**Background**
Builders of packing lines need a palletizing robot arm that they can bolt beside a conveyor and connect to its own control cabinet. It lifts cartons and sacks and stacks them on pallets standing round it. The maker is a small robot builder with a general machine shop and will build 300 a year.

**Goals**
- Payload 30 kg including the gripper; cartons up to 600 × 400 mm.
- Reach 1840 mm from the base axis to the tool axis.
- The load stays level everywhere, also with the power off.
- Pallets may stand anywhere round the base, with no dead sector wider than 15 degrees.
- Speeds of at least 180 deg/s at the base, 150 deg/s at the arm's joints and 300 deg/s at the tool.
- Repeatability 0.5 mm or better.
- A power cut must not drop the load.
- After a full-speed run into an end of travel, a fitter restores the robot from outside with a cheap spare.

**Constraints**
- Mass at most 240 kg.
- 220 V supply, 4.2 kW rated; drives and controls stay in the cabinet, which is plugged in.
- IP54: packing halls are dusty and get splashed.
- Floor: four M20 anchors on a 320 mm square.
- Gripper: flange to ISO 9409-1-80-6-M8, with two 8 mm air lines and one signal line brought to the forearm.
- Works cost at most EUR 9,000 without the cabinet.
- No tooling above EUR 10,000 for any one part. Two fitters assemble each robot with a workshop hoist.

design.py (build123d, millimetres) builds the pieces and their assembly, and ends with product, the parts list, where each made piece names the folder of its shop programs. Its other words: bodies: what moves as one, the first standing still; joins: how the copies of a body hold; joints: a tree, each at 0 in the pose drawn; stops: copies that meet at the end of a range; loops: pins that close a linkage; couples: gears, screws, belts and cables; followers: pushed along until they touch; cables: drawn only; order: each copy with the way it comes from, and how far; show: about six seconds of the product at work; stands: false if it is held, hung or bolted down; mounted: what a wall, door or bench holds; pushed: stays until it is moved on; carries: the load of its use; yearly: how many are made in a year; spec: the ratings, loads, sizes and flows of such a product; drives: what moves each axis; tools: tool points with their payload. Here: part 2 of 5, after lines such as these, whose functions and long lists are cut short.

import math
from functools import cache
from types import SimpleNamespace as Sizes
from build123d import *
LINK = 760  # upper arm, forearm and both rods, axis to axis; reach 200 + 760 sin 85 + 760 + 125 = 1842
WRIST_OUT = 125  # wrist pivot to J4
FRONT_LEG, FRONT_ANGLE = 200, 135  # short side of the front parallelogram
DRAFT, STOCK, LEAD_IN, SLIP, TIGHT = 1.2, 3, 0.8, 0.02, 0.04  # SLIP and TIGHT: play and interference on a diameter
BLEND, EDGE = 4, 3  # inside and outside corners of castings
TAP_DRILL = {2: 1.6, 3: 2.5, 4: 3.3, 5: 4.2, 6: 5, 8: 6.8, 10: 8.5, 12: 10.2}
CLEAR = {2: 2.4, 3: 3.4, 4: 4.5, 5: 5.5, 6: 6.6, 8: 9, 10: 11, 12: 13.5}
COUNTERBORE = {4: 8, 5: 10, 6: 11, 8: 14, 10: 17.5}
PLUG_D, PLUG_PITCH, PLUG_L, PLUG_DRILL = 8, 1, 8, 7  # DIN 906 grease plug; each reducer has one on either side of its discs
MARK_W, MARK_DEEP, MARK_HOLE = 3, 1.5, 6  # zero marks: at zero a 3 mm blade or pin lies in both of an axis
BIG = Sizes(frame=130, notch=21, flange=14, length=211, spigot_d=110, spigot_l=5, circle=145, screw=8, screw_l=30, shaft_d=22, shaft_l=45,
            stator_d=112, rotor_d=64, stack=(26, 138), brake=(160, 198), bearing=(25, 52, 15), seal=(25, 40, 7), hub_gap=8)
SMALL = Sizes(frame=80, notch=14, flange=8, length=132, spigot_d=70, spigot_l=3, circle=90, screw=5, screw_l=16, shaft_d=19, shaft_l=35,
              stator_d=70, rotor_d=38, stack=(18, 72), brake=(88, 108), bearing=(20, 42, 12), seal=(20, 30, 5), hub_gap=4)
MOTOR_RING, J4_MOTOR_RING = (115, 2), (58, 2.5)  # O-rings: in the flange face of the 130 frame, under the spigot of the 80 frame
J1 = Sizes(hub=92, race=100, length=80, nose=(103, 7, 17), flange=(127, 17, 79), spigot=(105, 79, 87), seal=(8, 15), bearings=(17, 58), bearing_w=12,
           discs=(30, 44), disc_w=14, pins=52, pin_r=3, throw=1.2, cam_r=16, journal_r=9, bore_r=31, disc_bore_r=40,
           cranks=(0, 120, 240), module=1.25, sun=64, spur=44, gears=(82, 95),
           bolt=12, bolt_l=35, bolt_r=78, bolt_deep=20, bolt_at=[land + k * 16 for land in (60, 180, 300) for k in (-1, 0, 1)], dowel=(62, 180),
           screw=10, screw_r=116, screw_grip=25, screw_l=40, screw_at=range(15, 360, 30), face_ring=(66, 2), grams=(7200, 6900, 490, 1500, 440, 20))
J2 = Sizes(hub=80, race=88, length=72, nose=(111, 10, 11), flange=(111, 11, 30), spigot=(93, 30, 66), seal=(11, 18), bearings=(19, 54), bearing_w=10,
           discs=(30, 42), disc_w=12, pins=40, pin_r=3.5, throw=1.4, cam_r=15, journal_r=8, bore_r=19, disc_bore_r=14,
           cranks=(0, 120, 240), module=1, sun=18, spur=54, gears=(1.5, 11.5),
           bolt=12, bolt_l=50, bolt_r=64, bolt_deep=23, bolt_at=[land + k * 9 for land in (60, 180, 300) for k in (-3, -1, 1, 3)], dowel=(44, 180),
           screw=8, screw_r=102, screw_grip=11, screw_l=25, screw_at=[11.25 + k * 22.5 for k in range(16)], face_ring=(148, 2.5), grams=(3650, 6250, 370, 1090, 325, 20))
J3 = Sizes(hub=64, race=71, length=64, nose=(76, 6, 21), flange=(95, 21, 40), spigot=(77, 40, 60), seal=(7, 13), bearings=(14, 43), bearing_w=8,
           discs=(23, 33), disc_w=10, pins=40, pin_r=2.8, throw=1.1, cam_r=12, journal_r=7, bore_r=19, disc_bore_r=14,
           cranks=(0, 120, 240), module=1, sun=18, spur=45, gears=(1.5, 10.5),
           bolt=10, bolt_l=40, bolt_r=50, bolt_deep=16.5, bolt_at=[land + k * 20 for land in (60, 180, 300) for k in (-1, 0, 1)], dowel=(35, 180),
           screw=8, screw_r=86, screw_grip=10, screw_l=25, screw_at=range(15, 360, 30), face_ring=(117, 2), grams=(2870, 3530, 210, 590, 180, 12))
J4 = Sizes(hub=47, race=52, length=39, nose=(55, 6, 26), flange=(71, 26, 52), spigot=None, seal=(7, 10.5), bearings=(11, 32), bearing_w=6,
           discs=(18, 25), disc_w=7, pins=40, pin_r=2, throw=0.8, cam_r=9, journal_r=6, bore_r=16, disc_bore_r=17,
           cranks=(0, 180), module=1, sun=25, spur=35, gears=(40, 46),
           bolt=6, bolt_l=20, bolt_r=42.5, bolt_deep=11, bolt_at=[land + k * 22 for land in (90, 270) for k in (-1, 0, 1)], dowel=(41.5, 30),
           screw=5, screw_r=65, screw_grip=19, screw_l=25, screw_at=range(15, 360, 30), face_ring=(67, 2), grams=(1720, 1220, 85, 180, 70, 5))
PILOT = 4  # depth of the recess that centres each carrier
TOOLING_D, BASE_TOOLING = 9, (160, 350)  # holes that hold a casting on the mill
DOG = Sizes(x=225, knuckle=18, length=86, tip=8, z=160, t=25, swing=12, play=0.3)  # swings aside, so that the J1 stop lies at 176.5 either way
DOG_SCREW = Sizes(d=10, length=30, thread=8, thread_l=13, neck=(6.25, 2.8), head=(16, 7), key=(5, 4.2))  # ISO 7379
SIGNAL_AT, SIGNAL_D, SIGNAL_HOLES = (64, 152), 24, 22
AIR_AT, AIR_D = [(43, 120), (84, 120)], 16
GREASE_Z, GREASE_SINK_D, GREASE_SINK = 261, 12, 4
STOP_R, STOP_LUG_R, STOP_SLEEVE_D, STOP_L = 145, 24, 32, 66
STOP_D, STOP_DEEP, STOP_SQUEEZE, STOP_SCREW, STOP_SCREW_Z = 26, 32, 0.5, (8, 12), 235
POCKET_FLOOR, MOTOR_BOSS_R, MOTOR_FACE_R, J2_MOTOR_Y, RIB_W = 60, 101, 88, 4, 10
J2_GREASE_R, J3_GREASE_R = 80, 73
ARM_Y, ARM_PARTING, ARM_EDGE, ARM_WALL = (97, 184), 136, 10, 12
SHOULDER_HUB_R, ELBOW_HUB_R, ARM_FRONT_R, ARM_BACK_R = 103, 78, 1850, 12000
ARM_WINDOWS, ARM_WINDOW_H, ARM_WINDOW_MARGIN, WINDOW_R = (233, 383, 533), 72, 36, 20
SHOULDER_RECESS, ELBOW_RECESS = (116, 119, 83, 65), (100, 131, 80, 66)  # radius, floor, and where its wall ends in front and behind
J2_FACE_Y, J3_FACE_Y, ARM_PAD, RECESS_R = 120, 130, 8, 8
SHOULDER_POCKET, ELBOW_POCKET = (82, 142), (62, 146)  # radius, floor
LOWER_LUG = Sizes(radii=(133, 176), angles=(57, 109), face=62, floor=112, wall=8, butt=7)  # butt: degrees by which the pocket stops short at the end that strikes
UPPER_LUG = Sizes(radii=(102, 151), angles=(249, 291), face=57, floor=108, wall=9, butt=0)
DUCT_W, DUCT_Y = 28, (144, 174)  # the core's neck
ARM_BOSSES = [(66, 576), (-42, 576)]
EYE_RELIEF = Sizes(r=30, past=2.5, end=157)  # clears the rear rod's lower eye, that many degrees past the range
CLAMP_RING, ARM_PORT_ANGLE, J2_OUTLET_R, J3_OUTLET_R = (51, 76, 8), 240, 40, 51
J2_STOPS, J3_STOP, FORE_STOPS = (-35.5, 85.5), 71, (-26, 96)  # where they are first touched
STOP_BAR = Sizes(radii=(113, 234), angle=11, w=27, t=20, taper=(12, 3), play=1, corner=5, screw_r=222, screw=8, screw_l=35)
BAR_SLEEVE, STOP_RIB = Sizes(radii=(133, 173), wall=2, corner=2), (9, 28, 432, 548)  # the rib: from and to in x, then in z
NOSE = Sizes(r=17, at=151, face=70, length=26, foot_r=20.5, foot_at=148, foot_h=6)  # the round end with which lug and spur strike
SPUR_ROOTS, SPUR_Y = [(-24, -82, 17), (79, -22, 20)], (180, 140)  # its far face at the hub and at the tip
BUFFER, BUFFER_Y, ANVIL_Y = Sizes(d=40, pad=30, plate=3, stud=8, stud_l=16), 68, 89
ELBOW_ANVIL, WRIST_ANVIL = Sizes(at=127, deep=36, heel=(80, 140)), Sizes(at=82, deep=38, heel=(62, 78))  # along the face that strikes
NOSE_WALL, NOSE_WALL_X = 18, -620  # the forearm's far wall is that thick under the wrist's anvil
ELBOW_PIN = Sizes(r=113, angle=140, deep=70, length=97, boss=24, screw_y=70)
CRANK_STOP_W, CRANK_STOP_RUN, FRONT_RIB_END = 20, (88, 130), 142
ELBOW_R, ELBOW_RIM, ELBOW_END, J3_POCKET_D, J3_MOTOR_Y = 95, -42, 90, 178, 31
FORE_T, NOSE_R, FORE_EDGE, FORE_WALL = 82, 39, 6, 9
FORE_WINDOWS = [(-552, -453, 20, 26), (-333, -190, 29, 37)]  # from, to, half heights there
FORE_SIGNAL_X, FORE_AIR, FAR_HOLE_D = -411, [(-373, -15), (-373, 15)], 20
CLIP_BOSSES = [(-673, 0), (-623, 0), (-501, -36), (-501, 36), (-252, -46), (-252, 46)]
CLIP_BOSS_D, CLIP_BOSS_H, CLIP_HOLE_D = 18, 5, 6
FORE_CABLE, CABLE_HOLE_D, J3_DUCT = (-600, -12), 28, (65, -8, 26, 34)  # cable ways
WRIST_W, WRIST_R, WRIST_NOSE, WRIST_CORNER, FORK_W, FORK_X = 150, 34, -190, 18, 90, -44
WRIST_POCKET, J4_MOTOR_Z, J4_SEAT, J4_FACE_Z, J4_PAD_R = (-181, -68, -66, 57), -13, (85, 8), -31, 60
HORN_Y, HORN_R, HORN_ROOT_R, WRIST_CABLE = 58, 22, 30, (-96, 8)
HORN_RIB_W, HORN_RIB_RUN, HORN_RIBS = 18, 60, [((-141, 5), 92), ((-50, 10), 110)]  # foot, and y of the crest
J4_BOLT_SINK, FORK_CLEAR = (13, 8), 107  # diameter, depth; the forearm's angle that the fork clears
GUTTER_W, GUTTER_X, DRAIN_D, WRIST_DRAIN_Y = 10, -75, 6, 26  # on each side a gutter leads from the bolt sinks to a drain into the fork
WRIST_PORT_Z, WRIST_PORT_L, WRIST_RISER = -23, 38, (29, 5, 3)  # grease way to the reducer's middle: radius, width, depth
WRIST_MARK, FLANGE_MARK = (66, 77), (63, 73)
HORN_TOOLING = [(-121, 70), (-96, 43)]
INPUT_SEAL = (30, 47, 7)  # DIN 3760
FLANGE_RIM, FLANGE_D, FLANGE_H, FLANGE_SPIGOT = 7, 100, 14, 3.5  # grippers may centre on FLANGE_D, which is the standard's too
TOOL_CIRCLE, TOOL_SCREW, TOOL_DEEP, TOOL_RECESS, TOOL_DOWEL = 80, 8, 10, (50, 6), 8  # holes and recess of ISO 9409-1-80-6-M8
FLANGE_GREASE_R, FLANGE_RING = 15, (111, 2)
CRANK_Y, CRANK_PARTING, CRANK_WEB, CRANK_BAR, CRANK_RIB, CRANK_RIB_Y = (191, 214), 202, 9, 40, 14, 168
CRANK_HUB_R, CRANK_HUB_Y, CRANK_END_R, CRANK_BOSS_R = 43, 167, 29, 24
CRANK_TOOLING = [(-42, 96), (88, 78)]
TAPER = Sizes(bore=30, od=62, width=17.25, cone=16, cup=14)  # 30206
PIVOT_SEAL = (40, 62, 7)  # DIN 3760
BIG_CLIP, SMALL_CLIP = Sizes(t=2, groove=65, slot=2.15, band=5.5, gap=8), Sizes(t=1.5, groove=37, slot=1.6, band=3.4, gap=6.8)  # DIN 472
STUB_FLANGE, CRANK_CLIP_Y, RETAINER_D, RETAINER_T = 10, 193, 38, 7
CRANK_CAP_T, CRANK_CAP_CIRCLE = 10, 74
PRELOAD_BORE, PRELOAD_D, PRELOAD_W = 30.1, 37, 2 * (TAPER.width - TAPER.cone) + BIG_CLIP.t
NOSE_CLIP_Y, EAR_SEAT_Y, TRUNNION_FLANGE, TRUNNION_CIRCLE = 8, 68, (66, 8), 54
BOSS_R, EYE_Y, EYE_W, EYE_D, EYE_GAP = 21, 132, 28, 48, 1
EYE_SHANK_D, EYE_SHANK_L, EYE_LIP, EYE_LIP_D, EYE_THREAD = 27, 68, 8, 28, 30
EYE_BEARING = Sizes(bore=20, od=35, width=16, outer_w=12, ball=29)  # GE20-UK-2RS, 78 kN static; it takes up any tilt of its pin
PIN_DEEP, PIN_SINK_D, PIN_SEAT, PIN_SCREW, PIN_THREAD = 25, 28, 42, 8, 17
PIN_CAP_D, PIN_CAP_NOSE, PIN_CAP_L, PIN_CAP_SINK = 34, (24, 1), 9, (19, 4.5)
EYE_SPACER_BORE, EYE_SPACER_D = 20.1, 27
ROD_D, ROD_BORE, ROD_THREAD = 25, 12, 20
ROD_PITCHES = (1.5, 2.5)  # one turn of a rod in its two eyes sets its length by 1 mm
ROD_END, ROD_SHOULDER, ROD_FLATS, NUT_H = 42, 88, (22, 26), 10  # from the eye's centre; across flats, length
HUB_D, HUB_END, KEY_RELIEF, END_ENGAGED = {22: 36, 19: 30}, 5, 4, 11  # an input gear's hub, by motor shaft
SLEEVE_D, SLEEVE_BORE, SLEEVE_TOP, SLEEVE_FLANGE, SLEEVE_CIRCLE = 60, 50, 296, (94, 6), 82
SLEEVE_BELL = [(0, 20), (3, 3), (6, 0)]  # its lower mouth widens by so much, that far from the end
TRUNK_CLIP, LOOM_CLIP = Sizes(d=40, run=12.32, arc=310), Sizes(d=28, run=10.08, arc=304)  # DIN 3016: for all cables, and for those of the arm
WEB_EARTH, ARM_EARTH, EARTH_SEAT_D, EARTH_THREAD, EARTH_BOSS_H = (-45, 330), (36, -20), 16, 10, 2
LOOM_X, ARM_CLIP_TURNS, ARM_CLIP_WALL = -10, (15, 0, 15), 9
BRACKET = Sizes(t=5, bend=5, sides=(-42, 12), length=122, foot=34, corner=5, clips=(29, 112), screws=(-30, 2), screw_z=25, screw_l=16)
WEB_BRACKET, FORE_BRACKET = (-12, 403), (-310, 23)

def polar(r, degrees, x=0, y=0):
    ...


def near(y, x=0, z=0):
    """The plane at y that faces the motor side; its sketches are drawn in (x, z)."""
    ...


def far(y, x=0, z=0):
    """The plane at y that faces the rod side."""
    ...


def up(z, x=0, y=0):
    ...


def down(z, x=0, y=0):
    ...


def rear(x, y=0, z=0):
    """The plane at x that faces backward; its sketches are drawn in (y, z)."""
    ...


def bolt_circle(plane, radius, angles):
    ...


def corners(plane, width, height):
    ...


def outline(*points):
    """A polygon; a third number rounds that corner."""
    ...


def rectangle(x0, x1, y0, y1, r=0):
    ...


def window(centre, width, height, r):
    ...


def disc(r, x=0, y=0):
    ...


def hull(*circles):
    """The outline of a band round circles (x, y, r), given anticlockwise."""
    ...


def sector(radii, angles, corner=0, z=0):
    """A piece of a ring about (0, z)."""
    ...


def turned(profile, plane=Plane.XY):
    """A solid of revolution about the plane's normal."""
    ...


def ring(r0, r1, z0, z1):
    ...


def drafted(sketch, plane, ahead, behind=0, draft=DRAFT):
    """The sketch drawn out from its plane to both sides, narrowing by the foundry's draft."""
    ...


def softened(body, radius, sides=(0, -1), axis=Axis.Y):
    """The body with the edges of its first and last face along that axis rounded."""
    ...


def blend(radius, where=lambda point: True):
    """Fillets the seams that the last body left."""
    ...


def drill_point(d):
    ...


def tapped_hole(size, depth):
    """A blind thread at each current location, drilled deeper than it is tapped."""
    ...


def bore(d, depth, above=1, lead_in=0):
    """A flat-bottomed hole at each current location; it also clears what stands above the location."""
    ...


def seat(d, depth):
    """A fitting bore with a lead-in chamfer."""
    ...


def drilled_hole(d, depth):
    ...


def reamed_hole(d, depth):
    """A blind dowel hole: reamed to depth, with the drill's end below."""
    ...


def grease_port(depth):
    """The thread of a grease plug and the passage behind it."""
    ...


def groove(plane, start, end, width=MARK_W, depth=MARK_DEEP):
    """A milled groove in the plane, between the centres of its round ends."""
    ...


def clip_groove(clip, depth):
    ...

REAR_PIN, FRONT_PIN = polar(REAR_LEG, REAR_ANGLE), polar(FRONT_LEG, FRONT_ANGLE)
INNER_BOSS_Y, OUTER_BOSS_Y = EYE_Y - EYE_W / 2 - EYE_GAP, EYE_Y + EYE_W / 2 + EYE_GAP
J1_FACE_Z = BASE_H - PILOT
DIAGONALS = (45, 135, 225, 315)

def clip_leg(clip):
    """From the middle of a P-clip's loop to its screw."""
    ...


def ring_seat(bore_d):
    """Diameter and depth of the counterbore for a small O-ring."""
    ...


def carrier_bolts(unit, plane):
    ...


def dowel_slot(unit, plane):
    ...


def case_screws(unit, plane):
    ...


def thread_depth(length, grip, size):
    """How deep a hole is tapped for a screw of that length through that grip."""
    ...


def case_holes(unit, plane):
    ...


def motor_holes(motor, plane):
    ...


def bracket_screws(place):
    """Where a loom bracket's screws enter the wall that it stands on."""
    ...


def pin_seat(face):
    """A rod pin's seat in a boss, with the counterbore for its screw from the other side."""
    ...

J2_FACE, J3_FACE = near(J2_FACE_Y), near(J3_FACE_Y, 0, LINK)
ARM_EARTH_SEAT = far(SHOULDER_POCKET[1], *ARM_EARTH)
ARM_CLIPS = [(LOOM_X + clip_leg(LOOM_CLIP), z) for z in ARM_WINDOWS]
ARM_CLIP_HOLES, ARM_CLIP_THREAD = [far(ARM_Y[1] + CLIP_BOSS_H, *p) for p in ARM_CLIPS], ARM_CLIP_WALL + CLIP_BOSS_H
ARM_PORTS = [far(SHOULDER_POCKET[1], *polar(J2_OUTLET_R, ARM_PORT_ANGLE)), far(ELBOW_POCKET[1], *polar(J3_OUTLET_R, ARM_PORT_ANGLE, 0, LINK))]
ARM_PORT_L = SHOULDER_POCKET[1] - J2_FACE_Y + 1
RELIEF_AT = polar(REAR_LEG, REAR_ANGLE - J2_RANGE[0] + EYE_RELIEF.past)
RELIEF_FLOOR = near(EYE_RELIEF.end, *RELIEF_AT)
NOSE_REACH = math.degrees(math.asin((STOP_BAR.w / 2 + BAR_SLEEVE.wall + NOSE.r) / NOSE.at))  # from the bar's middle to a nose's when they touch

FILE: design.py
LUG_NOSE, SPUR_NOSE = STOP_BAR.angle + NOSE_REACH - J2_STOPS[0], STOP_BAR.angle - NOSE_REACH - J2_STOPS[1]


def arm_outline(inset=0):
    """Two hubs joined by a hollow arc in front and a full one behind."""
    arcs = []
    for radius, way in ((ARM_FRONT_R, 1), (ARM_BACK_R, -1)):
        a, b = radius + way * SHOULDER_HUB_R, radius + way * ELBOW_HUB_R
        z = (a * a - b * b + LINK * LINK) / (2 * LINK)
        centre = Vector(-math.sqrt(a * a - z * z), z)
        arcs.append([centre + (Vector(0, h) - centre).normalized() * (radius + way * inset) for h in (0, LINK / 2, LINK)])
    front, back = arcs
    with BuildSketch() as sketch:
        with BuildLine():
            ThreePointArc(front[0], (0, inset - SHOULDER_HUB_R), back[0])
            ThreePointArc(*back)
            ThreePointArc(back[2], (0, LINK + ELBOW_HUB_R - inset), front[2])
            ThreePointArc(*front[::-1])
        make_face()
    return sketch.sketch


def arm_window(z):
    with BuildSketch() as window:
        add(arm_outline(ARM_WINDOW_MARGIN))
        add(rectangle(-200, 200, z - ARM_WINDOW_H / 2, z + ARM_WINDOW_H / 2), mode=Mode.INTERSECT)
        fillet(window.vertices(), WINDOW_R)
    return window.sketch


def lug_outline(lug, z, inset=0):
    """An arched lug about the joint at height z."""
    inner, outer = lug.radii[0] + inset * 0.7, lug.radii[1] - inset
    (first, last), ends = lug.angles, math.degrees(inset / outer)
    return sector((inner, outer), (first + ends + lug.butt * (inset > 0), last - ends), 13 - inset / 2, z)


def nose_circles(angle, way, at, r):
    """The end of a nose that strikes, and its tail."""
    return [(*polar(at, a), r) for a in sorted((angle, angle + way * math.degrees(NOSE.length / NOSE.at)))]


def stop_nose(angle, way):
    """It stands on the arm's near face, on a foot that spreads at 45 degrees.."""
    foot, root = hull(*nose_circles(angle, way, NOSE.foot_at, NOSE.foot_r)), near(ARM_Y[0])
    with BuildPart() as nose:
        add(softened(drafted(hull(*nose_circles(angle, way, NOSE.at, NOSE.r)), root, ARM_Y[0] - NOSE.face), 2, [0]))
        add(drafted(foot, root, NOSE.foot_h, draft=45))
        extrude(root * foot, -ARM_EDGE)
    return nose.part


def arm_spur():
    """Under the shoulder hub, partly behind the gusset."""
    (root, tip), reach = SPUR_Y, NOSE.at + NOSE.r + 3
    plan = hull(SPUR_ROOTS[0], *nose_circles(SPUR_NOSE, -1, NOSE.foot_at, NOSE.foot_r + 1.5), SPUR_ROOTS[1])
    with BuildPart() as spur:
        add(drafted(plan, near(ARM_PARTING), ARM_PARTING - ARM_Y[0], root - ARM_PARTING))
        add(turned([(0, 0), (reach, 0), (reach, tip), (SHOULDER_HUB_R + 12, root), (0, root)], far(0)), mode=Mode.INTERSECT)
        add(stop_nose(SPUR_NOSE, -1))
    return spur.part


@cache
def upper_arm_skin():
    """The bowed beam with its two lugs and its spur, the recesses for the reducers and the pocket for the crank's stub."""
    with BuildPart() as skin:
        add(softened(drafted(arm_outline(), near(ARM_PARTING), ARM_PARTING - ARM_Y[0], ARM_Y[1] - ARM_PARTING), ARM_EDGE))
        for lug, z in ((LOWER_LUG, 0), (UPPER_LUG, LINK)):
            add(drafted(lug_outline(lug, z), near(ARM_Y[0] + 6), ARM_Y[0] + 6 - lug.face + STOCK))
            blend(BLEND)
            if lug is LOWER_LUG:
                add(stop_nose(LUG_NOSE, 1))
            add(softened(drafted(lug_outline(lug, z, lug.wall), near(lug.face - STOCK - 1), 0, lug.floor - lug.face + STOCK + 1, 2), EDGE, [-1]), mode=Mode.SUBTRACT)
        add(arm_spur())
        for z, unit, (radius, floor, front, back), face in ((0, J2, SHOULDER_RECESS, J2_FACE_Y), (LINK, J3, ELBOW_RECESS, J3_FACE_Y)):
            pad_r, pad_y, mouth = unit.hub + ARM_PAD, face - PILOT - STOCK, ARM_Y[0] - BLEND - 1
            recess = disc(radius) + rectangle(-2 * radius, 0, -front, front) + rectangle(0, 2 * radius, -back, back)
            add(softened(drafted(recess, near(mouth, 0, z), 0, floor - mouth, 2), RECESS_R, [-1]), mode=Mode.SUBTRACT)
            add(turned([(0, floor + 1), (pad_r + 3, floor + 1), (pad_r + 3, floor), (pad_r + 1, floor, 2), (pad_r, pad_y), (0, pad_y)], far(0, 0, z)))
        for p in ARM_BOSSES + ARM_CLIPS:
            add(softened(drafted(disc(CLIP_BOSS_D / 2 + 1), far(ARM_Y[1] - 4, *p), CLIP_BOSS_H + 4, draft=8), 1.5, [-1]))
        radius, floor = ELBOW_POCKET[0] - 1, ELBOW_POCKET[1] + STOCK
        add(turned([(0, floor), (radius - 1, floor, 3), (radius - 1, floor + 9), (radius + 3, floor + 13),
                    (radius + 4, ARM_Y[1] + 1), (0, ARM_Y[1] + 1)], far(0, 0, LINK)), mode=Mode.SUBTRACT)
    return skin.part


@cache
def upper_arm_room(past=6):
    """The hollow with its three windows, and the bolt pocket at the shoulder."""
    low, high = ARM_Y[0] + ARM_WALL, ARM_Y[1] - ARM_CLIP_WALL
    inside = arm_outline(ARM_WALL) - disc(EYE_RELIEF.r + ARM_WALL, *RELIEF_AT)
    with BuildPart() as room:
        with BuildSketch(near(low)) as middle:
            add(inside)
            add(rectangle(-200, 200, LOWER_LUG.radii[1] + 16, LINK - UPPER_LUG.radii[1] - 8), mode=Mode.INTERSECT)
            fillet(middle.vertices(), 10)
        extrude(amount=low - high)
        fillet(room.edges().group_by(Axis.Y)[0], 6)
        with BuildSketch(near(ELBOW_RECESS[1] + ARM_WALL)) as ends:  # behind the recesses the hollow runs on to both hubs
            add(inside)
            add(rectangle(-200, 200, SHOULDER_POCKET[0] + ARM_WALL, LINK - ELBOW_POCKET[0] - ARM_WALL), mode=Mode.INTERSECT)
            fillet(ends.vertices(), 10)
        extrude(amount=ELBOW_RECESS[1] + ARM_WALL - high)
        fillet(room.edges().group_by(Axis.Y)[-1], 6)
        for z in ARM_WINDOWS:
            extrude(near(low + 1) * arm_window(z), ARM_WALL + 1 + past)
        radius, floor = SHOULDER_POCKET[0], SHOULDER_POCKET[1] + STOCK
        add(turned([(0, floor), (radius, floor, 4), (radius + 1, ARM_Y[1] + past), (0, ARM_Y[1] + past)], far(0)))
        extrude(Plane((0, 0, radius - 12)) * rectangle(-DUCT_W, DUCT_W, DUCT_Y[0] + 2, DUCT_Y[1], 6), 36)
    return room.part


@cache
def make_upper_arm():
    with BuildPart() as arm:
        add(upper_arm_skin())
        add(upper_arm_room(), mode=Mode.SUBTRACT)
        for lug, z, way in ((LOWER_LUG, 0, 1), (UPPER_LUG, LINK, -1)):
            extrude(near(lug.face) * rectangle(-120, 120, z + way * 70, z + way * 190), STOCK + 1, mode=Mode.SUBTRACT)
            extrude(near(lug.face + MARK_DEEP) * rectangle(-MARK_W / 2, MARK_W / 2, z + way * (lug.radii[0] - 4), z + way * (lug.radii[0] + 12)), 2, mode=Mode.SUBTRACT)
        with Locations(RELIEF_FLOOR):
            bore(2 * EYE_RELIEF.r, 0, above=EYE_RELIEF.end - ARM_Y[0] + 1)
        for unit, face in ((J2, J2_FACE), (J3, J3_FACE)):
            with Locations(face.offset(PILOT)):
                bore(2 * (unit.hub + ARM_PAD + 2), 0, above=STOCK + 1)
                seat(2 * unit.hub, PILOT)
            with Locations(carrier_bolts(unit, face)):
                bore(CLEAR[unit.bolt], 32)
                bore(*ring_seat(unit.bolt))
            dowel_slot(unit, face)
        with Locations(far(SHOULDER_POCKET[1])):
            bore(2 * SHOULDER_POCKET[0] - 10, 0, above=STOCK + 1)
        with Locations(far(ELBOW_POCKET[1], 0, LINK)):
            bore(2 * ELBOW_POCKET[0], 0, above=20)
        with Locations(ARM_EARTH_SEAT):
            tapped_hole(5, EARTH_THREAD)
        with Locations(ARM_PORTS):
            grease_port(ARM_PORT_L)
        with Locations(ARM_CLIP_HOLES):
            bore(6, ARM_CLIP_THREAD + 1)
    return arm.part


# ================================================================ forearm
J3_MOTOR_FACE = near(J3_MOTOR_Y)
J3_PORTS = bolt_circle(J3_MOTOR_FACE, J3_GREASE_R, [180])
NOSE_FACE_Y = FORE_T / 2
FORE_SIGNAL = near(-FORE_T / 2, FORE_SIGNAL_X)
FORE_CLIPS = [near(-FORE_T / 2 - CLIP_BOSS_H, *p) for p in CLIP_BOSSES]
AT_FORE_BRACKET, FORE_CABLE_HOLE, FORE_FAR_HOLE = Pos(FORE_BRACKET[0], FORE_T / 2, FORE_BRACKET[1]), far(FORE_T / 2, *FORE_CABLE), far(FORE_T / 2, FORE_SIGNAL_X)
J3_MARK = down(-ELBOW_R, 0, UPPER_LUG.face)
FORE_TAPER = math.degrees(math.asin((ELBOW_R - NOSE_R - 1.5) / LINK))
FORE_PORTS = [near(-FORE_T / 2, *p) for p in FORE_AIR]
ELBOW_PIN_AT = polar(ELBOW_PIN.r, ELBOW_PIN.angle)
ELBOW_PIN_FACE, ELBOW_PIN_SCREW = far(ELBOW_END, *ELBOW_PIN_AT), up(ELBOW_PIN_AT[1] + ELBOW_PIN.boss, ELBOW_PIN_AT[0], ELBOW_PIN.screw_y)
BUFFER_L, BUFFER_THREAD = BUFFER.pad + 2 * BUFFER.plate, thread_depth(BUFFER.stud_l, 0, BUFFER.stud)
HORN_EDGE = FRONT_ANGLE + math.degrees(math.asin((HORN_ROOT_R - HORN_R) / FRONT_LEG))
# Each anvil, with the pivot about which its striker turns, the angle of the striker's face as it touches, and that face's distance from the pivot.
ANVILS = [(ELBOW_ANVIL, 0, UPPER_LUG.angles[0] - J3_STOP, 0), (WRIST_ANVIL, -LINK, HORN_EDGE - FORE_STOPS[1], HORN_ROOT_R)]
BUFFER_SEATS = [Location(near(BUFFER_Y, x)) * Rot(0, 0, angle) * Pos(size.at, -off - BUFFER_L) * Rot(-90 - DRAFT, 0, 0) for size, x, angle, off in ANVILS]


def fore_outline(inset=0):
    return hull((0, 0, ELBOW_R - 1 - inset), (-LINK, 0, NOSE_R + 0.5 - inset))


def fore_window(x0, x1, h0, h1):
    return outline(*[(x, z, WINDOW_R - 2) for x, z in ((x0, -h0), (x1, -h1), (x1, h1), (x0, h0))])


def anvil(size, x, angle, off):
    """A block on the far wall that carries a buffer.."""
    root, half = FORE_T / 2 - 1, BUFFER.d / 2 + 6
    face = (BUFFER_Y - root) * math.tan(math.radians(DRAFT)) - off - BUFFER_L
    plan = outline((min(size.at - half, size.heel[0]), face, 4), (size.at + half, face, 4), (size.at + half - 6, face - 12, 6), *[(u, face - size.deep, 6) for u in size.heel[::-1]])
    return softened(drafted(Rot(0, 0, angle) * plan, near(root, x), 0, ANVIL_Y - root), 1, [-1])


@cache
def forearm_skin():
    """The tapered beam, the elbow barrel, the bosses for hose clips, the anvils of the buffers and the boss of the stop pin."""
    with BuildPart() as skin:
        add(softened(drafted(fore_outline(), near(0), FORE_T / 2, FORE_T / 2), FORE_EDGE))
        add(drafted(disc(ELBOW_R + 1.2), near(0), -ELBOW_RIM, ELBOW_END + STOCK))
        blend(BLEND)
        for p in CLIP_BOSSES:
            add(softened(drafted(disc(CLIP_BOSS_D / 2 + 0.5), near(1 - FORE_T / 2, *p), CLIP_BOSS_H + 1, draft=8), 1.5, [0]))
            blend(2)
        add(drafted(disc(ELBOW_PIN.boss + 1.5, *ELBOW_PIN_AT), near(0), 12, ELBOW_END + STOCK))
        for sizes in ANVILS:
            add(anvil(*sizes))
        blend(2)
    return skin.part


@cache
def forearm_room(past=6):
    """The hollow of the beam with its windows through both walls."""
    half = FORE_T / 2 - FORE_WALL
    with BuildPart() as room:
        with BuildSketch(near(0)) as plan:
            add(fore_outline(FORE_WALL))
            add(rectangle(NOSE_R + FORE_WALL - LINK, -40, -100, 100), mode=Mode.INTERSECT)
            Circle(ELBOW_R + 4, mode=Mode.SUBTRACT)
            fillet(plan.vertices(), 8)
        extrude(amount=half, both=True)
        fillet(room.edges().group_by(Axis.Y)[0] + room.edges().group_by(Axis.Y)[-1], 4)
        add(softened(drafted(disc(ELBOW_PIN.boss, *ELBOW_PIN_AT), near(half + 1), half + 1 - ELBOW_END + ELBOW_PIN.deep + 8), EDGE, [0]), mode=Mode.SUBTRACT)
        thick = outline((-LINK, half + 1), (-LINK, FORE_T / 2 - NOSE_WALL), (NOSE_WALL_X - 12, FORE_T / 2 - NOSE_WALL), (NOSE_WALL_X + 1, half + 1))
        extrude(thick, ELBOW_R, both=True, mode=Mode.SUBTRACT)
        for sizes in FORE_WINDOWS:
            extrude(near(0) * fore_window(*sizes), FORE_T / 2 + past, both=True)
    return room.part


@cache
def elbow_room(past=6):
    """The J3 motor's pocket, the reducer's room and the cable way from the beam."""
    pocket_r, hole_r, room_r = J3_POCKET_D / 2 - STOCK, BIG.spigot_d / 2 - STOCK, J3.spigot[0] - STOCK + 1
    face, floor, end = J3_MOTOR_Y - STOCK, J3_FACE_Y - J3.length - 8, ELBOW_END + STOCK + past
    z, y, height, width = J3_DUCT
    with BuildPart() as room:
        add(turned([(0, ELBOW_RIM - past), (pocket_r, ELBOW_RIM - past), (pocket_r, face, 3), (hole_r, face), (hole_r, floor - 4, 3), (room_r, floor, 4), (room_r, end), (0, end)], far(0)))
        extrude(rear(-ELBOW_R - 10) * rectangle(y - width / 2, y + width / 2, z - height / 2, z + height / 2, 6), ELBOW_R - 20)
    return room.part


@cache
def nose_room(past=6):
    return Location(near(0, -LINK)) * ring(0, TAPER.od / 2 - STOCK, -FORE_T / 2 - past, FORE_T / 2 + past)


@cache
def make_forearm():
    with BuildPart() as arm:
        add(forearm_skin())
        for hollow in (forearm_room(), elbow_room(), nose_room()):
            add(hollow, mode=Mode.SUBTRACT)
        split(bisect_by=near(ELBOW_END))
        with Locations(far(ELBOW_END)):
            seat(2 * J3.spigot[0], J3.spigot[2] - J3.spigot[1] + 2)
        case_holes(J3, far(ELBOW_END))
        with Locations(J3_MOTOR_FACE):
            bore(J3_POCKET_D, 0, above=J3_MOTOR_Y - ELBOW_RIM + 1)
            seat(BIG.spigot_d, 28)
        motor_holes(BIG, J3_MOTOR_FACE)
        with Locations(J3_PORTS):
            grease_port(34)
        for face in (near(-NOSE_FACE_Y, -LINK), far(NOSE_FACE_Y, -LINK)):
            with Locations(face):
                seat(TAPER.od - TIGHT, NOSE_FACE_Y)
                clip_groove(BIG_CLIP, NOSE_FACE_Y - NOSE_CLIP_Y - BIG_CLIP.t)
        with Locations(FORE_CLIPS):
            bore(CLIP_HOLE_D, CLIP_BOSS_H + FORE_T + 1)
        with Locations(FORE_SIGNAL):
            bore(SIGNAL_D, FORE_WALL + 1)
        with Locations(FORE_CABLE_HOLE):
            bore(CABLE_HOLE_D, FORE_WALL + 1)
        with Locations(J3_MARK):
            drilled_hole(MARK_W, MARK_HOLE)
        with Locations(corners(FORE_SIGNAL, SIGNAL_HOLES, SIGNAL_HOLES)):
            bore(CLEAR[3], FORE_WALL + 1)
        with Locations(FORE_FAR_HOLE):
            bore(FAR_HOLE_D, FORE_WALL + 1)
        with Locations(bracket_screws(AT_FORE_BRACKET)):
            bore(6, FORE_WALL + 1)
        with Locations(BUFFER_SEATS):
            tapped_hole(BUFFER.stud, BUFFER_THREAD)
        with Locations(ELBOW_PIN_FACE):
            seat(STOP_D, ELBOW_PIN.deep)
        with Locations(ELBOW_PIN_SCREW):
            bore(STOP_SCREW[0], ELBOW_PIN.boss - 6)
        with Locations(FORE_PORTS):
            bore(AIR_D, FORE_WALL + 1)
    return arm.part


# ================================================================ wrist
J4_MOTOR_FACE, J4_FACE = up(J4_MOTOR_Z, -WRIST_OUT), down(J4_FACE_Z, -WRIST_OUT)
HORN_FACE, EAR_SEATS = far(INNER_BOSS_Y, *FRONT_PIN), [near(-EAR_SEAT_Y), far(EAR_SEAT_Y)]
HORN_HOLES = [far(WRIST_W / 2, *p) for p in HORN_TOOLING]
J4_BOLT_SEAT, WRIST_PORT = J4_MOTOR_FACE.offset(-J4_BOLT_SINK[1]), rear(WRIST_NOSE + 1, 0, WRIST_PORT_Z).reverse()
WRIST_CABLE_HOLE, WRIST_UNDER = far(WRIST_W / 2, *WRIST_CABLE), down(-WRIST_R, -WRIST_OUT)
J4_SPIGOT_FLOOR, J4_RING_DEEP = J4_MOTOR_FACE.offset(-SMALL.spigot_l - 0.5), 0.8 * J4_MOTOR_RING[1] - 0.5
J4_RING_RADII = [(J4_MOTOR_RING[0] + J4_MOTOR_RING[1]) / 2 + way * 0.68 * J4_MOTOR_RING[1] for way in (-1, 1)]
GUTTER_Z, GUTTER_FROM = J4_MOTOR_Z - J4_BOLT_SINK[1], polar(J4.bolt_r, J4.bolt_at[2], -WRIST_OUT)[0]
GUTTERS = [[(GUTTER_FROM, side * J4.bolt_r), (GUTTER_X, side * J4.bolt_r), (GUTTER_X, side * WRIST_DRAIN_Y)] for side in (-1, 1)]
WRIST_DRAINS, WRIST_DRAIN_L = [rear(FORK_X, side * WRIST_DRAIN_Y, GUTTER_Z + DRAIN_D / 2 - 0.2) for side in (-1, 1)], FORK_X - GUTTER_X

def horn_rib(foot, crest):
    """A rib on the horn's far side, from the pin's boss down to that point."""
    along = Vector(foot[0] - FRONT_PIN[0], 0, foot[1] - FRONT_PIN[1])
    plane, root = Plane((FRONT_PIN[0], 0, FRONT_PIN[1]), x_dir=along, z_dir=along.cross(Vector(0, 1, 0))), HORN_Y + 8
    side = outline((0, root), (along.length, root), (along.length, root + 6), (along.length - HORN_RIB_RUN, crest, 30), (0, crest))
    with BuildPart() as rib:
        extrude(plane * side, HORN_RIB_W / 2, both=True)
        fillet([e for e in rib.edges() if e.center().Y > root + 7 and 1 < plane.to_local_coords(e.center()).X and abs(plane.to_local_coords(e.center()).Z) > 1], EDGE)
    return rib.part


@cache
def wrist_skin():
    """A tub with two ears, and the ribbed horn for the top rod; a slant in the fork clears the forearm's back."""
    half, top = WRIST_W / 2, FRONT_PIN[1] + HORN_R + 1
    plan = outline((WRIST_NOSE, -half, WRIST_CORNER), (60, -half), (60, half), (WRIST_NOSE, half, WRIST_CORNER))
    with BuildPart() as horn:
        extrude(near(0) * hull((0, 0, HORN_ROOT_R), (*FRONT_PIN, HORN_R), (FRONT_PIN[0] - 4, 0, HORN_R + 1)), half + 1, both=True)
        add(drafted(rectangle(WRIST_NOSE, 60, HORN_Y - 1, half), Plane.XY, top), mode=Mode.INTERSECT)
        fillet([e for e in horn.edges() if e.center().Z > 1 and e.bounding_box().size.Y < 8], EDGE - 1)
    with BuildPart() as slant:
        add(drafted(rectangle(FORK_X - 16, 60, -FORK_W / 2 - 1, FORK_W / 2 + 1, 8), up(WRIST_R + 1), 0, WRIST_R + 1, 2))
        x, z = polar(1, FORK_CLEAR + FORE_TAPER + 90)
        split(bisect_by=Plane((0, 0, 0), z_dir=(x, 0, z)).offset(NOSE_R + 0.5), keep=Keep.BOTTOM)
    with BuildPart() as skin:
        with BuildSketch(near(0)):
            add(rectangle(WRIST_NOSE - 1, 0, -WRIST_R, WRIST_R))
            Circle(WRIST_R)
        extrude(amount=half + 1, both=True)
        add(drafted(plan, Plane.XY, WRIST_R + 1, WRIST_R + 1), mode=Mode.INTERSECT)
        outer = [e for e in skin.edges() if abs(e.center().Y) > half - WRIST_CORNER or e.center().X < WRIST_NOSE + 2]
        fillet([e for e in outer if abs(e.center().Z) > WRIST_R / 2 and e.bounding_box().size.Z != e.length], EDGE - 1)
        add(horn.part)
        for face in (up(WRIST_R + 1), down(-WRIST_R - 1)):
            add(drafted(rectangle(FORK_X - 1, 60, -FORK_W / 2 - 1, FORK_W / 2 + 1, 8), face, 0, WRIST_R + 1, 2), mode=Mode.SUBTRACT)
        add(slant.part, mode=Mode.SUBTRACT)
        add(drafted(disc(J4_PAD_R + 1, -WRIST_OUT), down(1 - WRIST_R), PILOT + STOCK + 1 - J4_FACE_Z - WRIST_R, draft=10))
        add(turned([(0, HORN_Y + 6), (BOSS_R, HORN_Y + 6), (BOSS_R, INNER_BOSS_Y + STOCK), (0, INNER_BOSS_Y + STOCK)], far(0, *FRONT_PIN)) + [horn_rib(*rib) for rib in HORN_RIBS])
        blend(EDGE, lambda p: WRIST_R < p.Z < FRONT_PIN[1] - BOSS_R)
    return skin.part


@cache
def wrist_room():
    """The J4 motor's pocket."""
    with BuildPart() as room:
        add(drafted(rectangle(*WRIST_POCKET, WRIST_CORNER - 6), up(WRIST_R), 0, WRIST_R - J4_MOTOR_Z - STOCK, 1.5))
        fillet(room.edges().group_by(Axis.Z)[0], 3)
    return room.part


@cache
def make_wrist():
    with BuildPart() as wrist:
        add(wrist_skin())
        add(wrist_room(), mode=Mode.SUBTRACT)
        split(bisect_by=up(J4_FACE_Z - PILOT))
        with Locations(J4_FACE.offset(PILOT)):
            seat(2 * J4.hub, PILOT)
        extrude(J4_MOTOR_FACE * window((0, 0), J4_SEAT[0], *J4_SEAT), STOCK + 1, mode=Mode.SUBTRACT)
        with Locations(J4_MOTOR_FACE):
            seat(SMALL.spigot_d, SMALL.spigot_l + 0.5)
            bore(INPUT_SEAL[0] + 6, 20)
        with Locations(J4_SPIGOT_FLOOR):
            seat(INPUT_SEAL[1], INPUT_SEAL[2] + 0.5)
            add(ring(*J4_RING_RADII, -J4_RING_DEEP, 1), mode=Mode.SUBTRACT)
        motor_holes(SMALL, J4_MOTOR_FACE)
        with Locations(carrier_bolts(J4, J4_BOLT_SEAT)):
            bore(J4_BOLT_SINK[0], 0, above=J4_BOLT_SINK[1] + STOCK + 1)
            bore(CLEAR[J4.bolt], 15)
        for way in GUTTERS:
            for start, end in zip(way, way[1:]):
                groove(up(0), start, end, GUTTER_W, -GUTTER_Z)
        with Locations(WRIST_DRAINS):
            drilled_hole(DRAIN_D, WRIST_DRAIN_L)
        dowel_slot(J4, J4_FACE)
        for face in EAR_SEATS:
            with Locations(face):
                bore(2 * WRIST_R + 1, 0, above=10)
                seat(PIVOT_SEAL[0], EAR_SEAT_Y)
            with Locations(bolt_circle(face, TRUNNION_CIRCLE / 2, DIAGONALS)):
                tapped_hole(4, 10)
        with Locations(WRIST_CABLE_HOLE):
            bore(CABLE_HOLE_D, WRIST_W / 2 - HORN_Y + 4)
        radius, width, depth = WRIST_RISER
        groove(J4_FACE, (0, 0), (-radius, 0), width, depth)
        with Locations(Location(J4_FACE) * Pos(-radius, 0)):
            drilled_hole(width, WRIST_PORT_Z - J4_FACE_Z)
        with Locations(WRIST_PORT):
            grease_port(WRIST_PORT_L - 1)
        groove(WRIST_UNDER, *[(0, -y) for y in WRIST_MARK])
        with Locations(HORN_HOLES):
            bore(TOOLING_D, WRIST_W / 2 - HORN_Y + 1)
        pin_seat(HORN_FACE)
    return wrist.part


# ================================================================ bell crank
CRANK_FACES = [near(OUTER_BOSS_Y, *FRONT_PIN), near(OUTER_BOSS_Y, *REAR_PIN)]
CRANK_BACK = far(CRANK_Y[1])
CRANK_STOP_ANGLE = ELBOW_PIN.angle + FORE_STOPS[0]
CRANK_STOP = [polar(r, CRANK_STOP_ANGLE, *polar((STOP_SLEEVE_D + CRANK_STOP_W) / 2, CRANK_STOP_ANGLE - 90)) for r in CRANK_STOP_RUN]


@cache
def crank_skin():
    """A webbed triangle with a hub on the elbow axis and a long boss for each rod."""
    nodes = [(0, 0), REAR_PIN, FRONT_PIN]
    inner, outer, half = CRANK_PARTING - CRANK_Y[0], CRANK_Y[1] - 2 - CRANK_PARTING, CRANK_BAR / 2
    with BuildSketch() as field:
        add(outline(*nodes))
        offset(amount=-half, kind=Kind.INTERSECTION)
        fillet(field.vertices(), 14)
    with BuildPart() as skin:
        add(softened(drafted(hull(*[(*p, half) for p in nodes]), near(CRANK_PARTING), inner, outer, 3), EDGE))
        add(softened(drafted(field.sketch, near(CRANK_Y[0] - 1), 0, inner + 1 - CRANK_WEB / 2, 12), EDGE, [-1]), mode=Mode.SUBTRACT)
        blend(2)
        add(softened(drafted(field.sketch, near(CRANK_Y[1] - 1), outer + 1 - CRANK_WEB / 2, 0, 12), EDGE, [0]), mode=Mode.SUBTRACT)
        blend(2)
        for start, end in ((FRONT_PIN, REAR_PIN), (polar(FRONT_LEG - CRANK_BOSS_R - 4, FRONT_ANGLE), polar(FRONT_RIB_END, FRONT_ANGLE))):
            add(softened(drafted(hull((*start, CRANK_RIB / 2), (*end, CRANK_RIB / 2)), near(CRANK_Y[0] + 1), CRANK_Y[0] + 1 - CRANK_RIB_Y, draft=4), EDGE, [0]))
            blend(2)
        add(softened(drafted(hull(*[(*p, CRANK_STOP_W / 2 + 0.3) for p in CRANK_STOP]), near(CRANK_PARTING), CRANK_PARTING - CRANK_RIB_Y + 1), 2, [0]))  # the elbow stop pin meets it
        add(drafted(disc(CRANK_HUB_R + 0.5), near(CRANK_PARTING), CRANK_PARTING - CRANK_HUB_Y, CRANK_Y[1] + STOCK - CRANK_PARTING))
        blend(2)
        for p in nodes[1:]:
            add(turned([(0, OUTER_BOSS_Y - STOCK), (CRANK_BOSS_R - 0.5, OUTER_BOSS_Y - STOCK), (CRANK_BOSS_R + 0.5, CRANK_Y[0] - 3, 3),
                        (CRANK_END_R - 0.5, CRANK_Y[0], 3), (CRANK_END_R, CRANK_PARTING), (CRANK_END_R - 0.5, CRANK_Y[1], 3), (0, CRANK_Y[1])], far(0, *p)))
    return skin.part


@cache
def crank_room(past=6):
    return Location(far(0)) * ring(0, TAPER.od / 2 - STOCK, CRANK_HUB_Y - past, CRANK_Y[1] + STOCK + past)


@cache
def make_crank():
    with BuildPart() as crank:
        add(crank_skin())
        add(crank_room(), mode=Mode.SUBTRACT)
        split(bisect_by=near(CRANK_Y[1]))
        for face in (CRANK_BACK, near(CRANK_HUB_Y)):
            with Locations(face):
                seat(TAPER.od - TIGHT, 30)
        with Locations(CRANK_BACK):
            clip_groove(BIG_CLIP, CRANK_Y[1] - CRANK_CLIP_Y - BIG_CLIP.t)
        with Locations(bolt_circle(CRANK_BACK, CRANK_CAP_CIRCLE / 2, DIAGONALS)):
            tapped_hole(4, 10)
        with Locations([far(CRANK_Y[1], *p) for p in CRANK_TOOLING]):
            bore(TOOLING_D, CRANK_Y[1] - CRANK_Y[0])
        for face in CRANK_FACES:
            pin_seat(face)
    return crank.part


# ================================================================ rods and their ends
EYE_SEAT_DEEP = EYE_W - EYE_LIP
EYE_CLIP_Z = EYE_W / 2 - EYE_SEAT_DEEP + EYE_BEARING.outer_w
EYE_MOUTH, EYE_SEAT = rear(EYE_SHANK_L), EYE_BEARING.od - TIGHT / 2


@cache
def eye_blank(stock=0.8):
    """The investment casting of a rod eye: the ring about z, the shank along x."""
    half = EYE_W / 2 + stock
    with BuildPart() as blank:
        add(turned([(EYE_LIP_D / 2 - stock, -half), (EYE_D / 2 - 2, -half), (EYE_D / 2, 2 - half), (EYE_D / 2, half - 2), (EYE_D / 2 - 2, half), (EYE_LIP_D / 2 - stock, half)]))
        with BuildSketch(rear(EYE_D / 2 - 6)):
            Circle(EYE_SHANK_D / 2)
        extrude(amount=EYE_SHANK_L + stock - EYE_D / 2 + 6)
    return blank.part


def rod_eye(pitch):
    core, deep = ROD_THREAD - pitch, EYE_THREAD + 2.5 * pitch
    with BuildPart() as eye:
        add(eye_blank())
        Box(2 * EYE_SHANK_L, 2 * EYE_D, EYE_W, mode=Mode.INTERSECT)
        with Locations(up(EYE_W / 2)):
            seat(EYE_SEAT, EYE_SEAT_DEEP)
            bore(EYE_LIP_D, EYE_W + 1)
            clip_groove(SMALL_CLIP, EYE_W / 2 - EYE_CLIP_Z - SMALL_CLIP.slot)
        add(turned([(0, 1), (ROD_THREAD / 2, 1), (ROD_THREAD / 2, -EYE_THREAD), (core / 2, -EYE_THREAD), (core / 2, -deep), (0, -deep - drill_point(core))], EYE_MOUTH), mode=Mode.SUBTRACT)
    return eye.part


@cache
def make_rod_eye():
    return rod_eye(ROD_PITCHES[0])


@cache
def make_coarse_rod_eye():
    return rod_eye(ROD_PITCHES[1])


ROD_RELIEF = 4


def rod_end_profile(pitch):
    """One end of a rod, measured from the centre of its eye."""
    r, relief_z, deep = ROD_THREAD / 2, ROD_SHOULDER - ROD_RELIEF, 0.8 * pitch
    return [(r - deep, ROD_END), (r, ROD_END + deep), (r, relief_z), (r - deep, relief_z), (r - deep, ROD_SHOULDER), (ROD_D / 2 - 1, ROD_SHOULDER), (ROD_D / 2, ROD_SHOULDER + 1)]


@cache
def make_rod():
    """A thick tube along z, threaded M20, fine at one end and coarse at the other, with spanner flats behind each thread."""
    fine, coarse = ([(ROD_BORE / 2, ROD_END), *rod_end_profile(pitch)] for pitch in ROD_PITCHES)
    across, length = ROD_FLATS
    with BuildPart() as rod:
        add(turned(fine + [(r, LINK - z) for r, z in coarse[::-1]]))
        with Locations([(0, side * (across / 2 + 5), z) for side in (-1, 1) for z in (ROD_SHOULDER + length / 2 - 1, LINK - ROD_SHOULDER - length / 2 + 1)]):
            Box(ROD_D, 10, length + 2, mode=Mode.SUBTRACT)
    return rod.part


EYE_SPACER_L = EYE_GAP + (EYE_W - EYE_BEARING.width) / 2
PIN_TOP = EYE_SPACER_L + EYE_BEARING.width


def rod_pin_profile():
    """z = 0 on the boss: the pin goes in last, through the eye, and its screw draws cap, bearing and spacer against the boss."""
    r = (EYE_BEARING.bore - SLIP) / 2
    return [(r - LEAD_IN, -PIN_DEEP), (r, LEAD_IN - PIN_DEEP), (r, PIN_TOP - LEAD_IN), (r - LEAD_IN, PIN_TOP)]


@cache
def make_rod_pin():
    with BuildPart() as pin:
        add(turned([(0, -PIN_DEEP), *rod_pin_profile(), (0, PIN_TOP)]))
        with Locations(up(PIN_TOP), down(-PIN_DEEP)):
            bore(PIN_SCREW, PIN_THREAD)
            bore(TAP_DRILL[PIN_SCREW], PIN_DEEP)
    return pin.part


@cache
def make_eye_spacer():
    """Lies in the eye's lip, between the boss and the bearing.."""
    with BuildPart() as spacer:
        add(ring(EYE_SPACER_BORE / 2, EYE_SPACER_D / 2, 0, EYE_SPACER_L))
    return spacer.part


def pin_cap_profile():
    nose_d, nose_l = PIN_CAP_NOSE
    return [(nose_d / 2, 0), (nose_d / 2, nose_l), (PIN_CAP_D / 2, nose_l), (PIN_CAP_D / 2, PIN_CAP_L - 1), (PIN_CAP_D / 2 - 1, PIN_CAP_L)]


@cache
def make_pin_cap():
    """Clamps the inner ring of an eye and shields it."""
    with BuildPart() as cap:
        add(turned([(0, 0), *pin_cap_profile(), (0, PIN_CAP_L)]))
        with Locations(up(PIN_CAP_L)):
            bore(*PIN_CAP_SINK)
            bore(CLEAR[PIN_SCREW], PIN_CAP_L + 1)
    return cap.part


# ================================================================ crank and wrist pivots
STUB_SHOULDER = CRANK_CLIP_Y - TAPER.width - ELBOW_POCKET[1]
STUB_L = STUB_SHOULDER + 2 * TAPER.width + BIG_CLIP.t - 0.5  # short, so that the retainer clamps both inner rings and the preload ring
STUB_THREAD, STUB_PORT = 22, up(STUB_FLANGE, *polar(J3_OUTLET_R, -ARM_PORT_ANGLE))  # the way to J3's grease outlet


def stub_profile():
    rim, seal, journal = ELBOW_POCKET[0] - SLIP / 2, PIVOT_SEAL[0] / 2, TAPER.bore / 2
    return [(rim - LEAD_IN, 0), (rim, LEAD_IN), (rim, STUB_FLANGE), (seal + 2, STUB_FLANGE), (seal, STUB_FLANGE + 2), (seal, STUB_SHOULDER - 2), (seal - 1, STUB_SHOULDER),
            (journal, STUB_SHOULDER), (journal, STUB_L - LEAD_IN), (journal - LEAD_IN, STUB_L)]


@cache
def make_elbow_stub():
    """Carries the bell crank."""
    with BuildPart() as stub:
        add(turned([(0, 0), *stub_profile(), (0, STUB_L)]))
        with Locations(carrier_bolts(J3, up(STUB_FLANGE))):
            bore(CLEAR[J3.bolt], STUB_FLANGE + 1)
        with Locations(STUB_PORT):
            bore(GREASE_SINK_D, STUB_FLANGE + 1)
        with Locations(up(STUB_L)):
            tapped_hole(8, STUB_THREAD)
    return stub.part


RETAINER_SINK = 18  # for ISO 10642 M8


@cache
def make_retainer():
    r, hole = RETAINER_D / 2, CLEAR[8] / 2
    with BuildPart() as retainer:
        add(turned([(hole, 0), (r, 0), (r, RETAINER_T - 1), (r - 1, RETAINER_T), (RETAINER_SINK / 2, RETAINER_T), (hole, RETAINER_T - RETAINER_SINK / 2 + hole)]))
    return retainer.part


CRANK_CAP_SPIGOT, CRANK_CAP_RECESS = 3.5, (54, 7)


def crank_cap_profile():
    pilot, rim = TAPER.od / 2 - TIGHT, CRANK_HUB_R
    return [(pilot - 0.5, -CRANK_CAP_SPIGOT), (pilot, 0.5 - CRANK_CAP_SPIGOT), (pilot, 0), (rim, 0), (rim, CRANK_CAP_T - 1.5), (rim - 1.5, CRANK_CAP_T)]


@cache
def make_crank_cap():
    with BuildPart() as cap:
        add(turned([(0, -CRANK_CAP_SPIGOT), *crank_cap_profile(), (0, CRANK_CAP_T)]))
        with Locations(down(0)):
            bore(*CRANK_CAP_RECESS, above=CRANK_CAP_SPIGOT + 1)
        with Locations(bolt_circle(up(CRANK_CAP_T), CRANK_CAP_CIRCLE / 2, DIAGONALS)):
            bore(COUNTERBORE[4], 4.5)
            bore(CLEAR[4], CRANK_CAP_T + 1)
    return cap.part


@cache
def make_preload_ring():
    """Lies between the crank's inner rings, and behind each of the wrist's. It is stocked in steps of 0.02 and picked by gauging the parts, for 0.03 of preload."""
    with BuildPart() as part:
        add(ring(PRELOAD_BORE / 2, PRELOAD_D / 2, 0, PRELOAD_W))
    return part.part


TRUNNION_SHOULDER = NOSE_CLIP_Y + BIG_CLIP.t + TAPER.width + PRELOAD_W - EAR_SEAT_Y
TRUNNION_TIP = TRUNNION_SHOULDER - PRELOAD_W - TAPER.cone


def trunnion_profile():
    rim, top = TRUNNION_FLANGE[0] / 2, TRUNNION_FLANGE[1]
    seal, journal = (PIVOT_SEAL[0] - SLIP) / 2, (TAPER.bore - SLIP) / 2
    return [(journal - LEAD_IN, TRUNNION_TIP), (journal, TRUNNION_TIP + LEAD_IN), (journal, TRUNNION_SHOULDER), (seal - 1, TRUNNION_SHOULDER), (seal, TRUNNION_SHOULDER + 1.5),
            (seal, 0), (rim, 0), (rim, top - 0.5), (rim - 0.5, top)]


@cache
def make_trunnion():
    """Half of the wrist shaft: its flange is the cap on the ear, and its shoulder bears on the preload ring."""
    with BuildPart() as trunnion:
        add(turned([(0, TRUNNION_TIP), *trunnion_profile(), (0, TRUNNION_FLANGE[1])]))
        with Locations(bolt_circle(up(TRUNNION_FLANGE[1]), TRUNNION_CIRCLE / 2, DIAGONALS)):
            bore(COUNTERBORE[4], 4.5)
            bore(CLEAR[4], TRUNNION_FLANGE[1] + 1)
    return trunnion.part


# ================================================================ tool flange, stops, cable sleeve
TOOL_HOLES = bolt_circle(up(FLANGE_H), TOOL_CIRCLE / 2, range(30, 360, 60))
TOOL_DOWEL_AT = bolt_circle(up(FLANGE_H), TOOL_CIRCLE / 2, [0])
FLANGE_PORTS = bolt_circle(up(FLANGE_H - TOOL_RECESS[1]), FLANGE_GREASE_R, [0])


def flange_profile():
    pilot, rim, face = J4.race - SLIP, J4.flange[0], FLANGE_D / 2
    return [(pilot - 0.5, -FLANGE_SPIGOT), (pilot, 0.5 - FLANGE_SPIGOT), (pilot, 0), (rim, 0), (rim, FLANGE_RIM - 0.5), (rim - 0.5, FLANGE_RIM),
            (face, FLANGE_RIM), (face, FLANGE_H - 1), (face - 1, FLANGE_H)]


@cache
def make_tool_flange():
    """z points away from the reducer, whose grease room it closes."""
    with BuildPart() as flange:
        add(turned([(0, -FLANGE_SPIGOT), *flange_profile(), (0, FLANGE_H)]))
        with Locations(up(FLANGE_H)):
            seat(*TOOL_RECESS)
        with Locations(TOOL_HOLES):
            tapped_hole(TOOL_SCREW, TOOL_DEEP)
        with Locations(TOOL_DOWEL_AT):
            reamed_hole(TOOL_DOWEL, TOOL_DEEP)
        with Locations(case_screws(J4, up(FLANGE_RIM))):
            bore(J4.screw, FLANGE_RIM + 1)
        with Locations(FLANGE_PORTS):
            bore(PLUG_D, FLANGE_H)
        groove(up(FLANGE_RIM), *[(0, -r) for r in FLANGE_MARK])
    return flange.part


def stop_pin_profile(deep, length):
    r = (STOP_D - 2 * SLIP) / 2
    return [(r - 1, -deep), (r, 1 - deep), (r, length - 1), (r - 1, length)]


@cache
def make_stop_pin():
    """The J1 hard stop, of soft steel. It holds the drive's peak (7.8 kN, 230 MPa); a runaway from full speed (1.2 kJ) bends it at 29 to 39 kN, and it is then changed."""
    with BuildPart() as pin:
        add(turned([(0, -STOP_DEEP), *stop_pin_profile(STOP_DEEP, STOP_L), (0, STOP_L)]))
    return pin.part


@cache
def make_elbow_stop_pin():
    """The forearm's upper hard stop, of soft steel. It holds J3's peak less the forearm's weight."""
    with BuildPart() as pin:
        add(turned([(0, -ELBOW_PIN.deep), *stop_pin_profile(ELBOW_PIN.deep, ELBOW_PIN.length), (0, ELBOW_PIN.length)]))
    return pin.part


STOP_SLEEVE_Z = (1, STOP_L - 1)


@cache
def make_stop_sleeve():
    """A stop pin's buffer."""
    with BuildPart() as sleeve:
        add(ring((STOP_D - STOP_SQUEEZE) / 2, STOP_SLEEVE_D / 2, *STOP_SLEEVE_Z))
    return sleeve.part


def stop_dog_outline():
    return hull((0, 0, DOG.knuckle), (-DOG.length, 0, DOG.tip))


def flat(sketch, thickness):
    with BuildPart() as plate:
        extrude(sketch, thickness, dir=(0, 0, 1))
    return plate.part


@cache
def make_stop_dog():
    """The stop pin pushes it against the side of its slot in the base, where flank and knuckle take the blow.."""
    with BuildPart() as dog:
        extrude(stop_dog_outline(), DOG.t, dir=(0, 0, 1))
        with Locations(up(DOG.t)):
            bore(DOG_SCREW.d + DOG.play, DOG.t)
    return dog.part


def stop_bar_outline():
    """Its ends taper, so that they can tilt in their slots without prying."""
    (start, end), half, (run, fall) = STOP_BAR.radii, STOP_BAR.w / 2, STOP_BAR.taper
    side = [(start, half - fall, STOP_BAR.corner - 1), (start + run, half), (end - run, half), (end, half - fall, STOP_BAR.corner - 1)]
    return outline(*side, *[(x, -y, *r) for x, y, *r in side[::-1]])


@cache
def make_stop_bar():
    """The J2 hard stop for both ways, of soft steel. It holds the drive's peak and the loaded arm's weight (25 kN, 180 MPa). A runaway (620 J, a quarter
    of it into the arm's own spring) bends it at 77 to 99 kN and ends by 87.9, before the rear rod's eye meets the arm."""
    with BuildPart() as bar:
        extrude(stop_bar_outline(), STOP_BAR.t, dir=(0, 0, 1))
        with Locations(up(STOP_BAR.t, STOP_BAR.screw_r)):
            bore(CLEAR[STOP_BAR.screw], STOP_BAR.t)
    return bar.part


BAR_SLEEVE_SIZE = (STOP_BAR.w + 2 * BAR_SLEEVE.wall, STOP_BAR.t + 2 * BAR_SLEEVE.wall)


@cache
def make_stop_bar_sleeve():
    """The stop bar's buffer, along x.."""
    with BuildPart() as sleeve:
        with BuildSketch(rear(BAR_SLEEVE.radii[0])):
            RectangleRounded(*BAR_SLEEVE_SIZE, BAR_SLEEVE.corner)
            Rectangle(STOP_BAR.w - STOP_SQUEEZE, STOP_BAR.t - STOP_SQUEEZE, mode=Mode.SUBTRACT)
        extrude(amount=BAR_SLEEVE.radii[1] - BAR_SLEEVE.radii[0])
    return sleeve.part


BRACKET_CLIPS = [down(0, -clip_leg(LOOM_CLIP), y) for y in BRACKET.clips]


@cache
def make_loom_bracket():
    """An angle whose foot stands on a wall at y = 0."""
    (left, right), t, r = BRACKET.sides, BRACKET.t, BRACKET.bend
    with BuildPart() as bracket:
        extrude(rear(left) * outline((0, 0, r + t), (BRACKET.length, 0), (BRACKET.length, t), (t, t, r), (t, BRACKET.foot), (0, BRACKET.foot)), right - left)
        fillet(bracket.edges().filter_by(Axis.Z).group_by(Axis.Y)[-1] + bracket.edges().filter_by(Axis.Y).group_by(Axis.Z)[-1], BRACKET.corner)
        with Locations(BRACKET_CLIPS):
            bore(6, t + 1)
        with Locations(bracket_screws(Pos(0, t, 0))):
            bore(CLEAR[6], t + 1)
    return bracket.part


def clamp_ring_outline():
    with BuildSketch() as sketch:
        Circle(CLAMP_RING[1])
        Circle(CLAMP_RING[0], mode=Mode.SUBTRACT)
        with Locations(carrier_bolts(J2, Plane.XY)):
            Circle(CLEAR[J2.bolt] / 2, mode=Mode.SUBTRACT)
    return sketch.sketch


@cache
def make_clamp_ring():
    """Spreads the force of the J2 carrier bolts over the aluminium arm, at 80 MPa.."""
    return flat(clamp_ring_outline(), CLAMP_RING[2])


SLEEVE_L = SLEEVE_TOP - J1_FACE_Z
SLEEVE_PILOT, SLEEVE_MOUTH = 6, 2


def sleeve_profile():
    rim, t, pilot, r = SLEEVE_FLANGE[0] / 2, SLEEVE_FLANGE[1], J1.bore_r - 2 * SLIP, SLEEVE_D / 2
    return [(rim - 0.5, -t), (rim, 0.5 - t), (rim, 0), (pilot, 0), (pilot, SLEEVE_PILOT), (r, SLEEVE_PILOT + 2), (r, SLEEVE_L - 3), (r - 1, SLEEVE_L)]


def sleeve_bell():
    return [(SLEEVE_BORE / 2 + wider, z - SLEEVE_FLANGE[1]) for wider, z in SLEEVE_BELL]


@cache
def make_cable_sleeve():
    """Stands in the hollow J1 reducer and keeps its grease from the cables, which leave it by a bell mouth."""
    r, t = SLEEVE_BORE / 2, SLEEVE_FLANGE[1]
    with BuildPart() as sleeve:
        add(turned([*sleeve_bell(), *sleeve_profile(), (r + SLEEVE_MOUTH, SLEEVE_L), (r, SLEEVE_L - SLEEVE_MOUTH)]))
        with Locations(bolt_circle(up(0), SLEEVE_CIRCLE / 2, DIAGONALS)):
            bore(CLEAR[5], t + 1)
    return sleeve.part


# ================================================================ gears
def input_gear_sizes(motor, module, teeth, z0, z1, screw_l):
    """Measured from the motor's flange, along its shaft."""
    return Sizes(motor=motor, module=module, teeth=teeth, z0=z0, z1=z1, screw_l=screw_l, seat=motor.shaft_l + screw_l - END_ENGAGED,
                 hub_r=HUB_D[motor.shaft_d] / 2, tip_r=module * (teeth + 2) / 2, shank_r=math.floor(module * (teeth - 2.5) - 0.2) / 2)


J2_REACH, J3_REACH, J4_REACH = J2_FACE_Y - J2_MOTOR_Y, J3_FACE_Y - J3_MOTOR_Y, J4_MOTOR_Z - J4_FACE_Z  # motor flange to carrier face
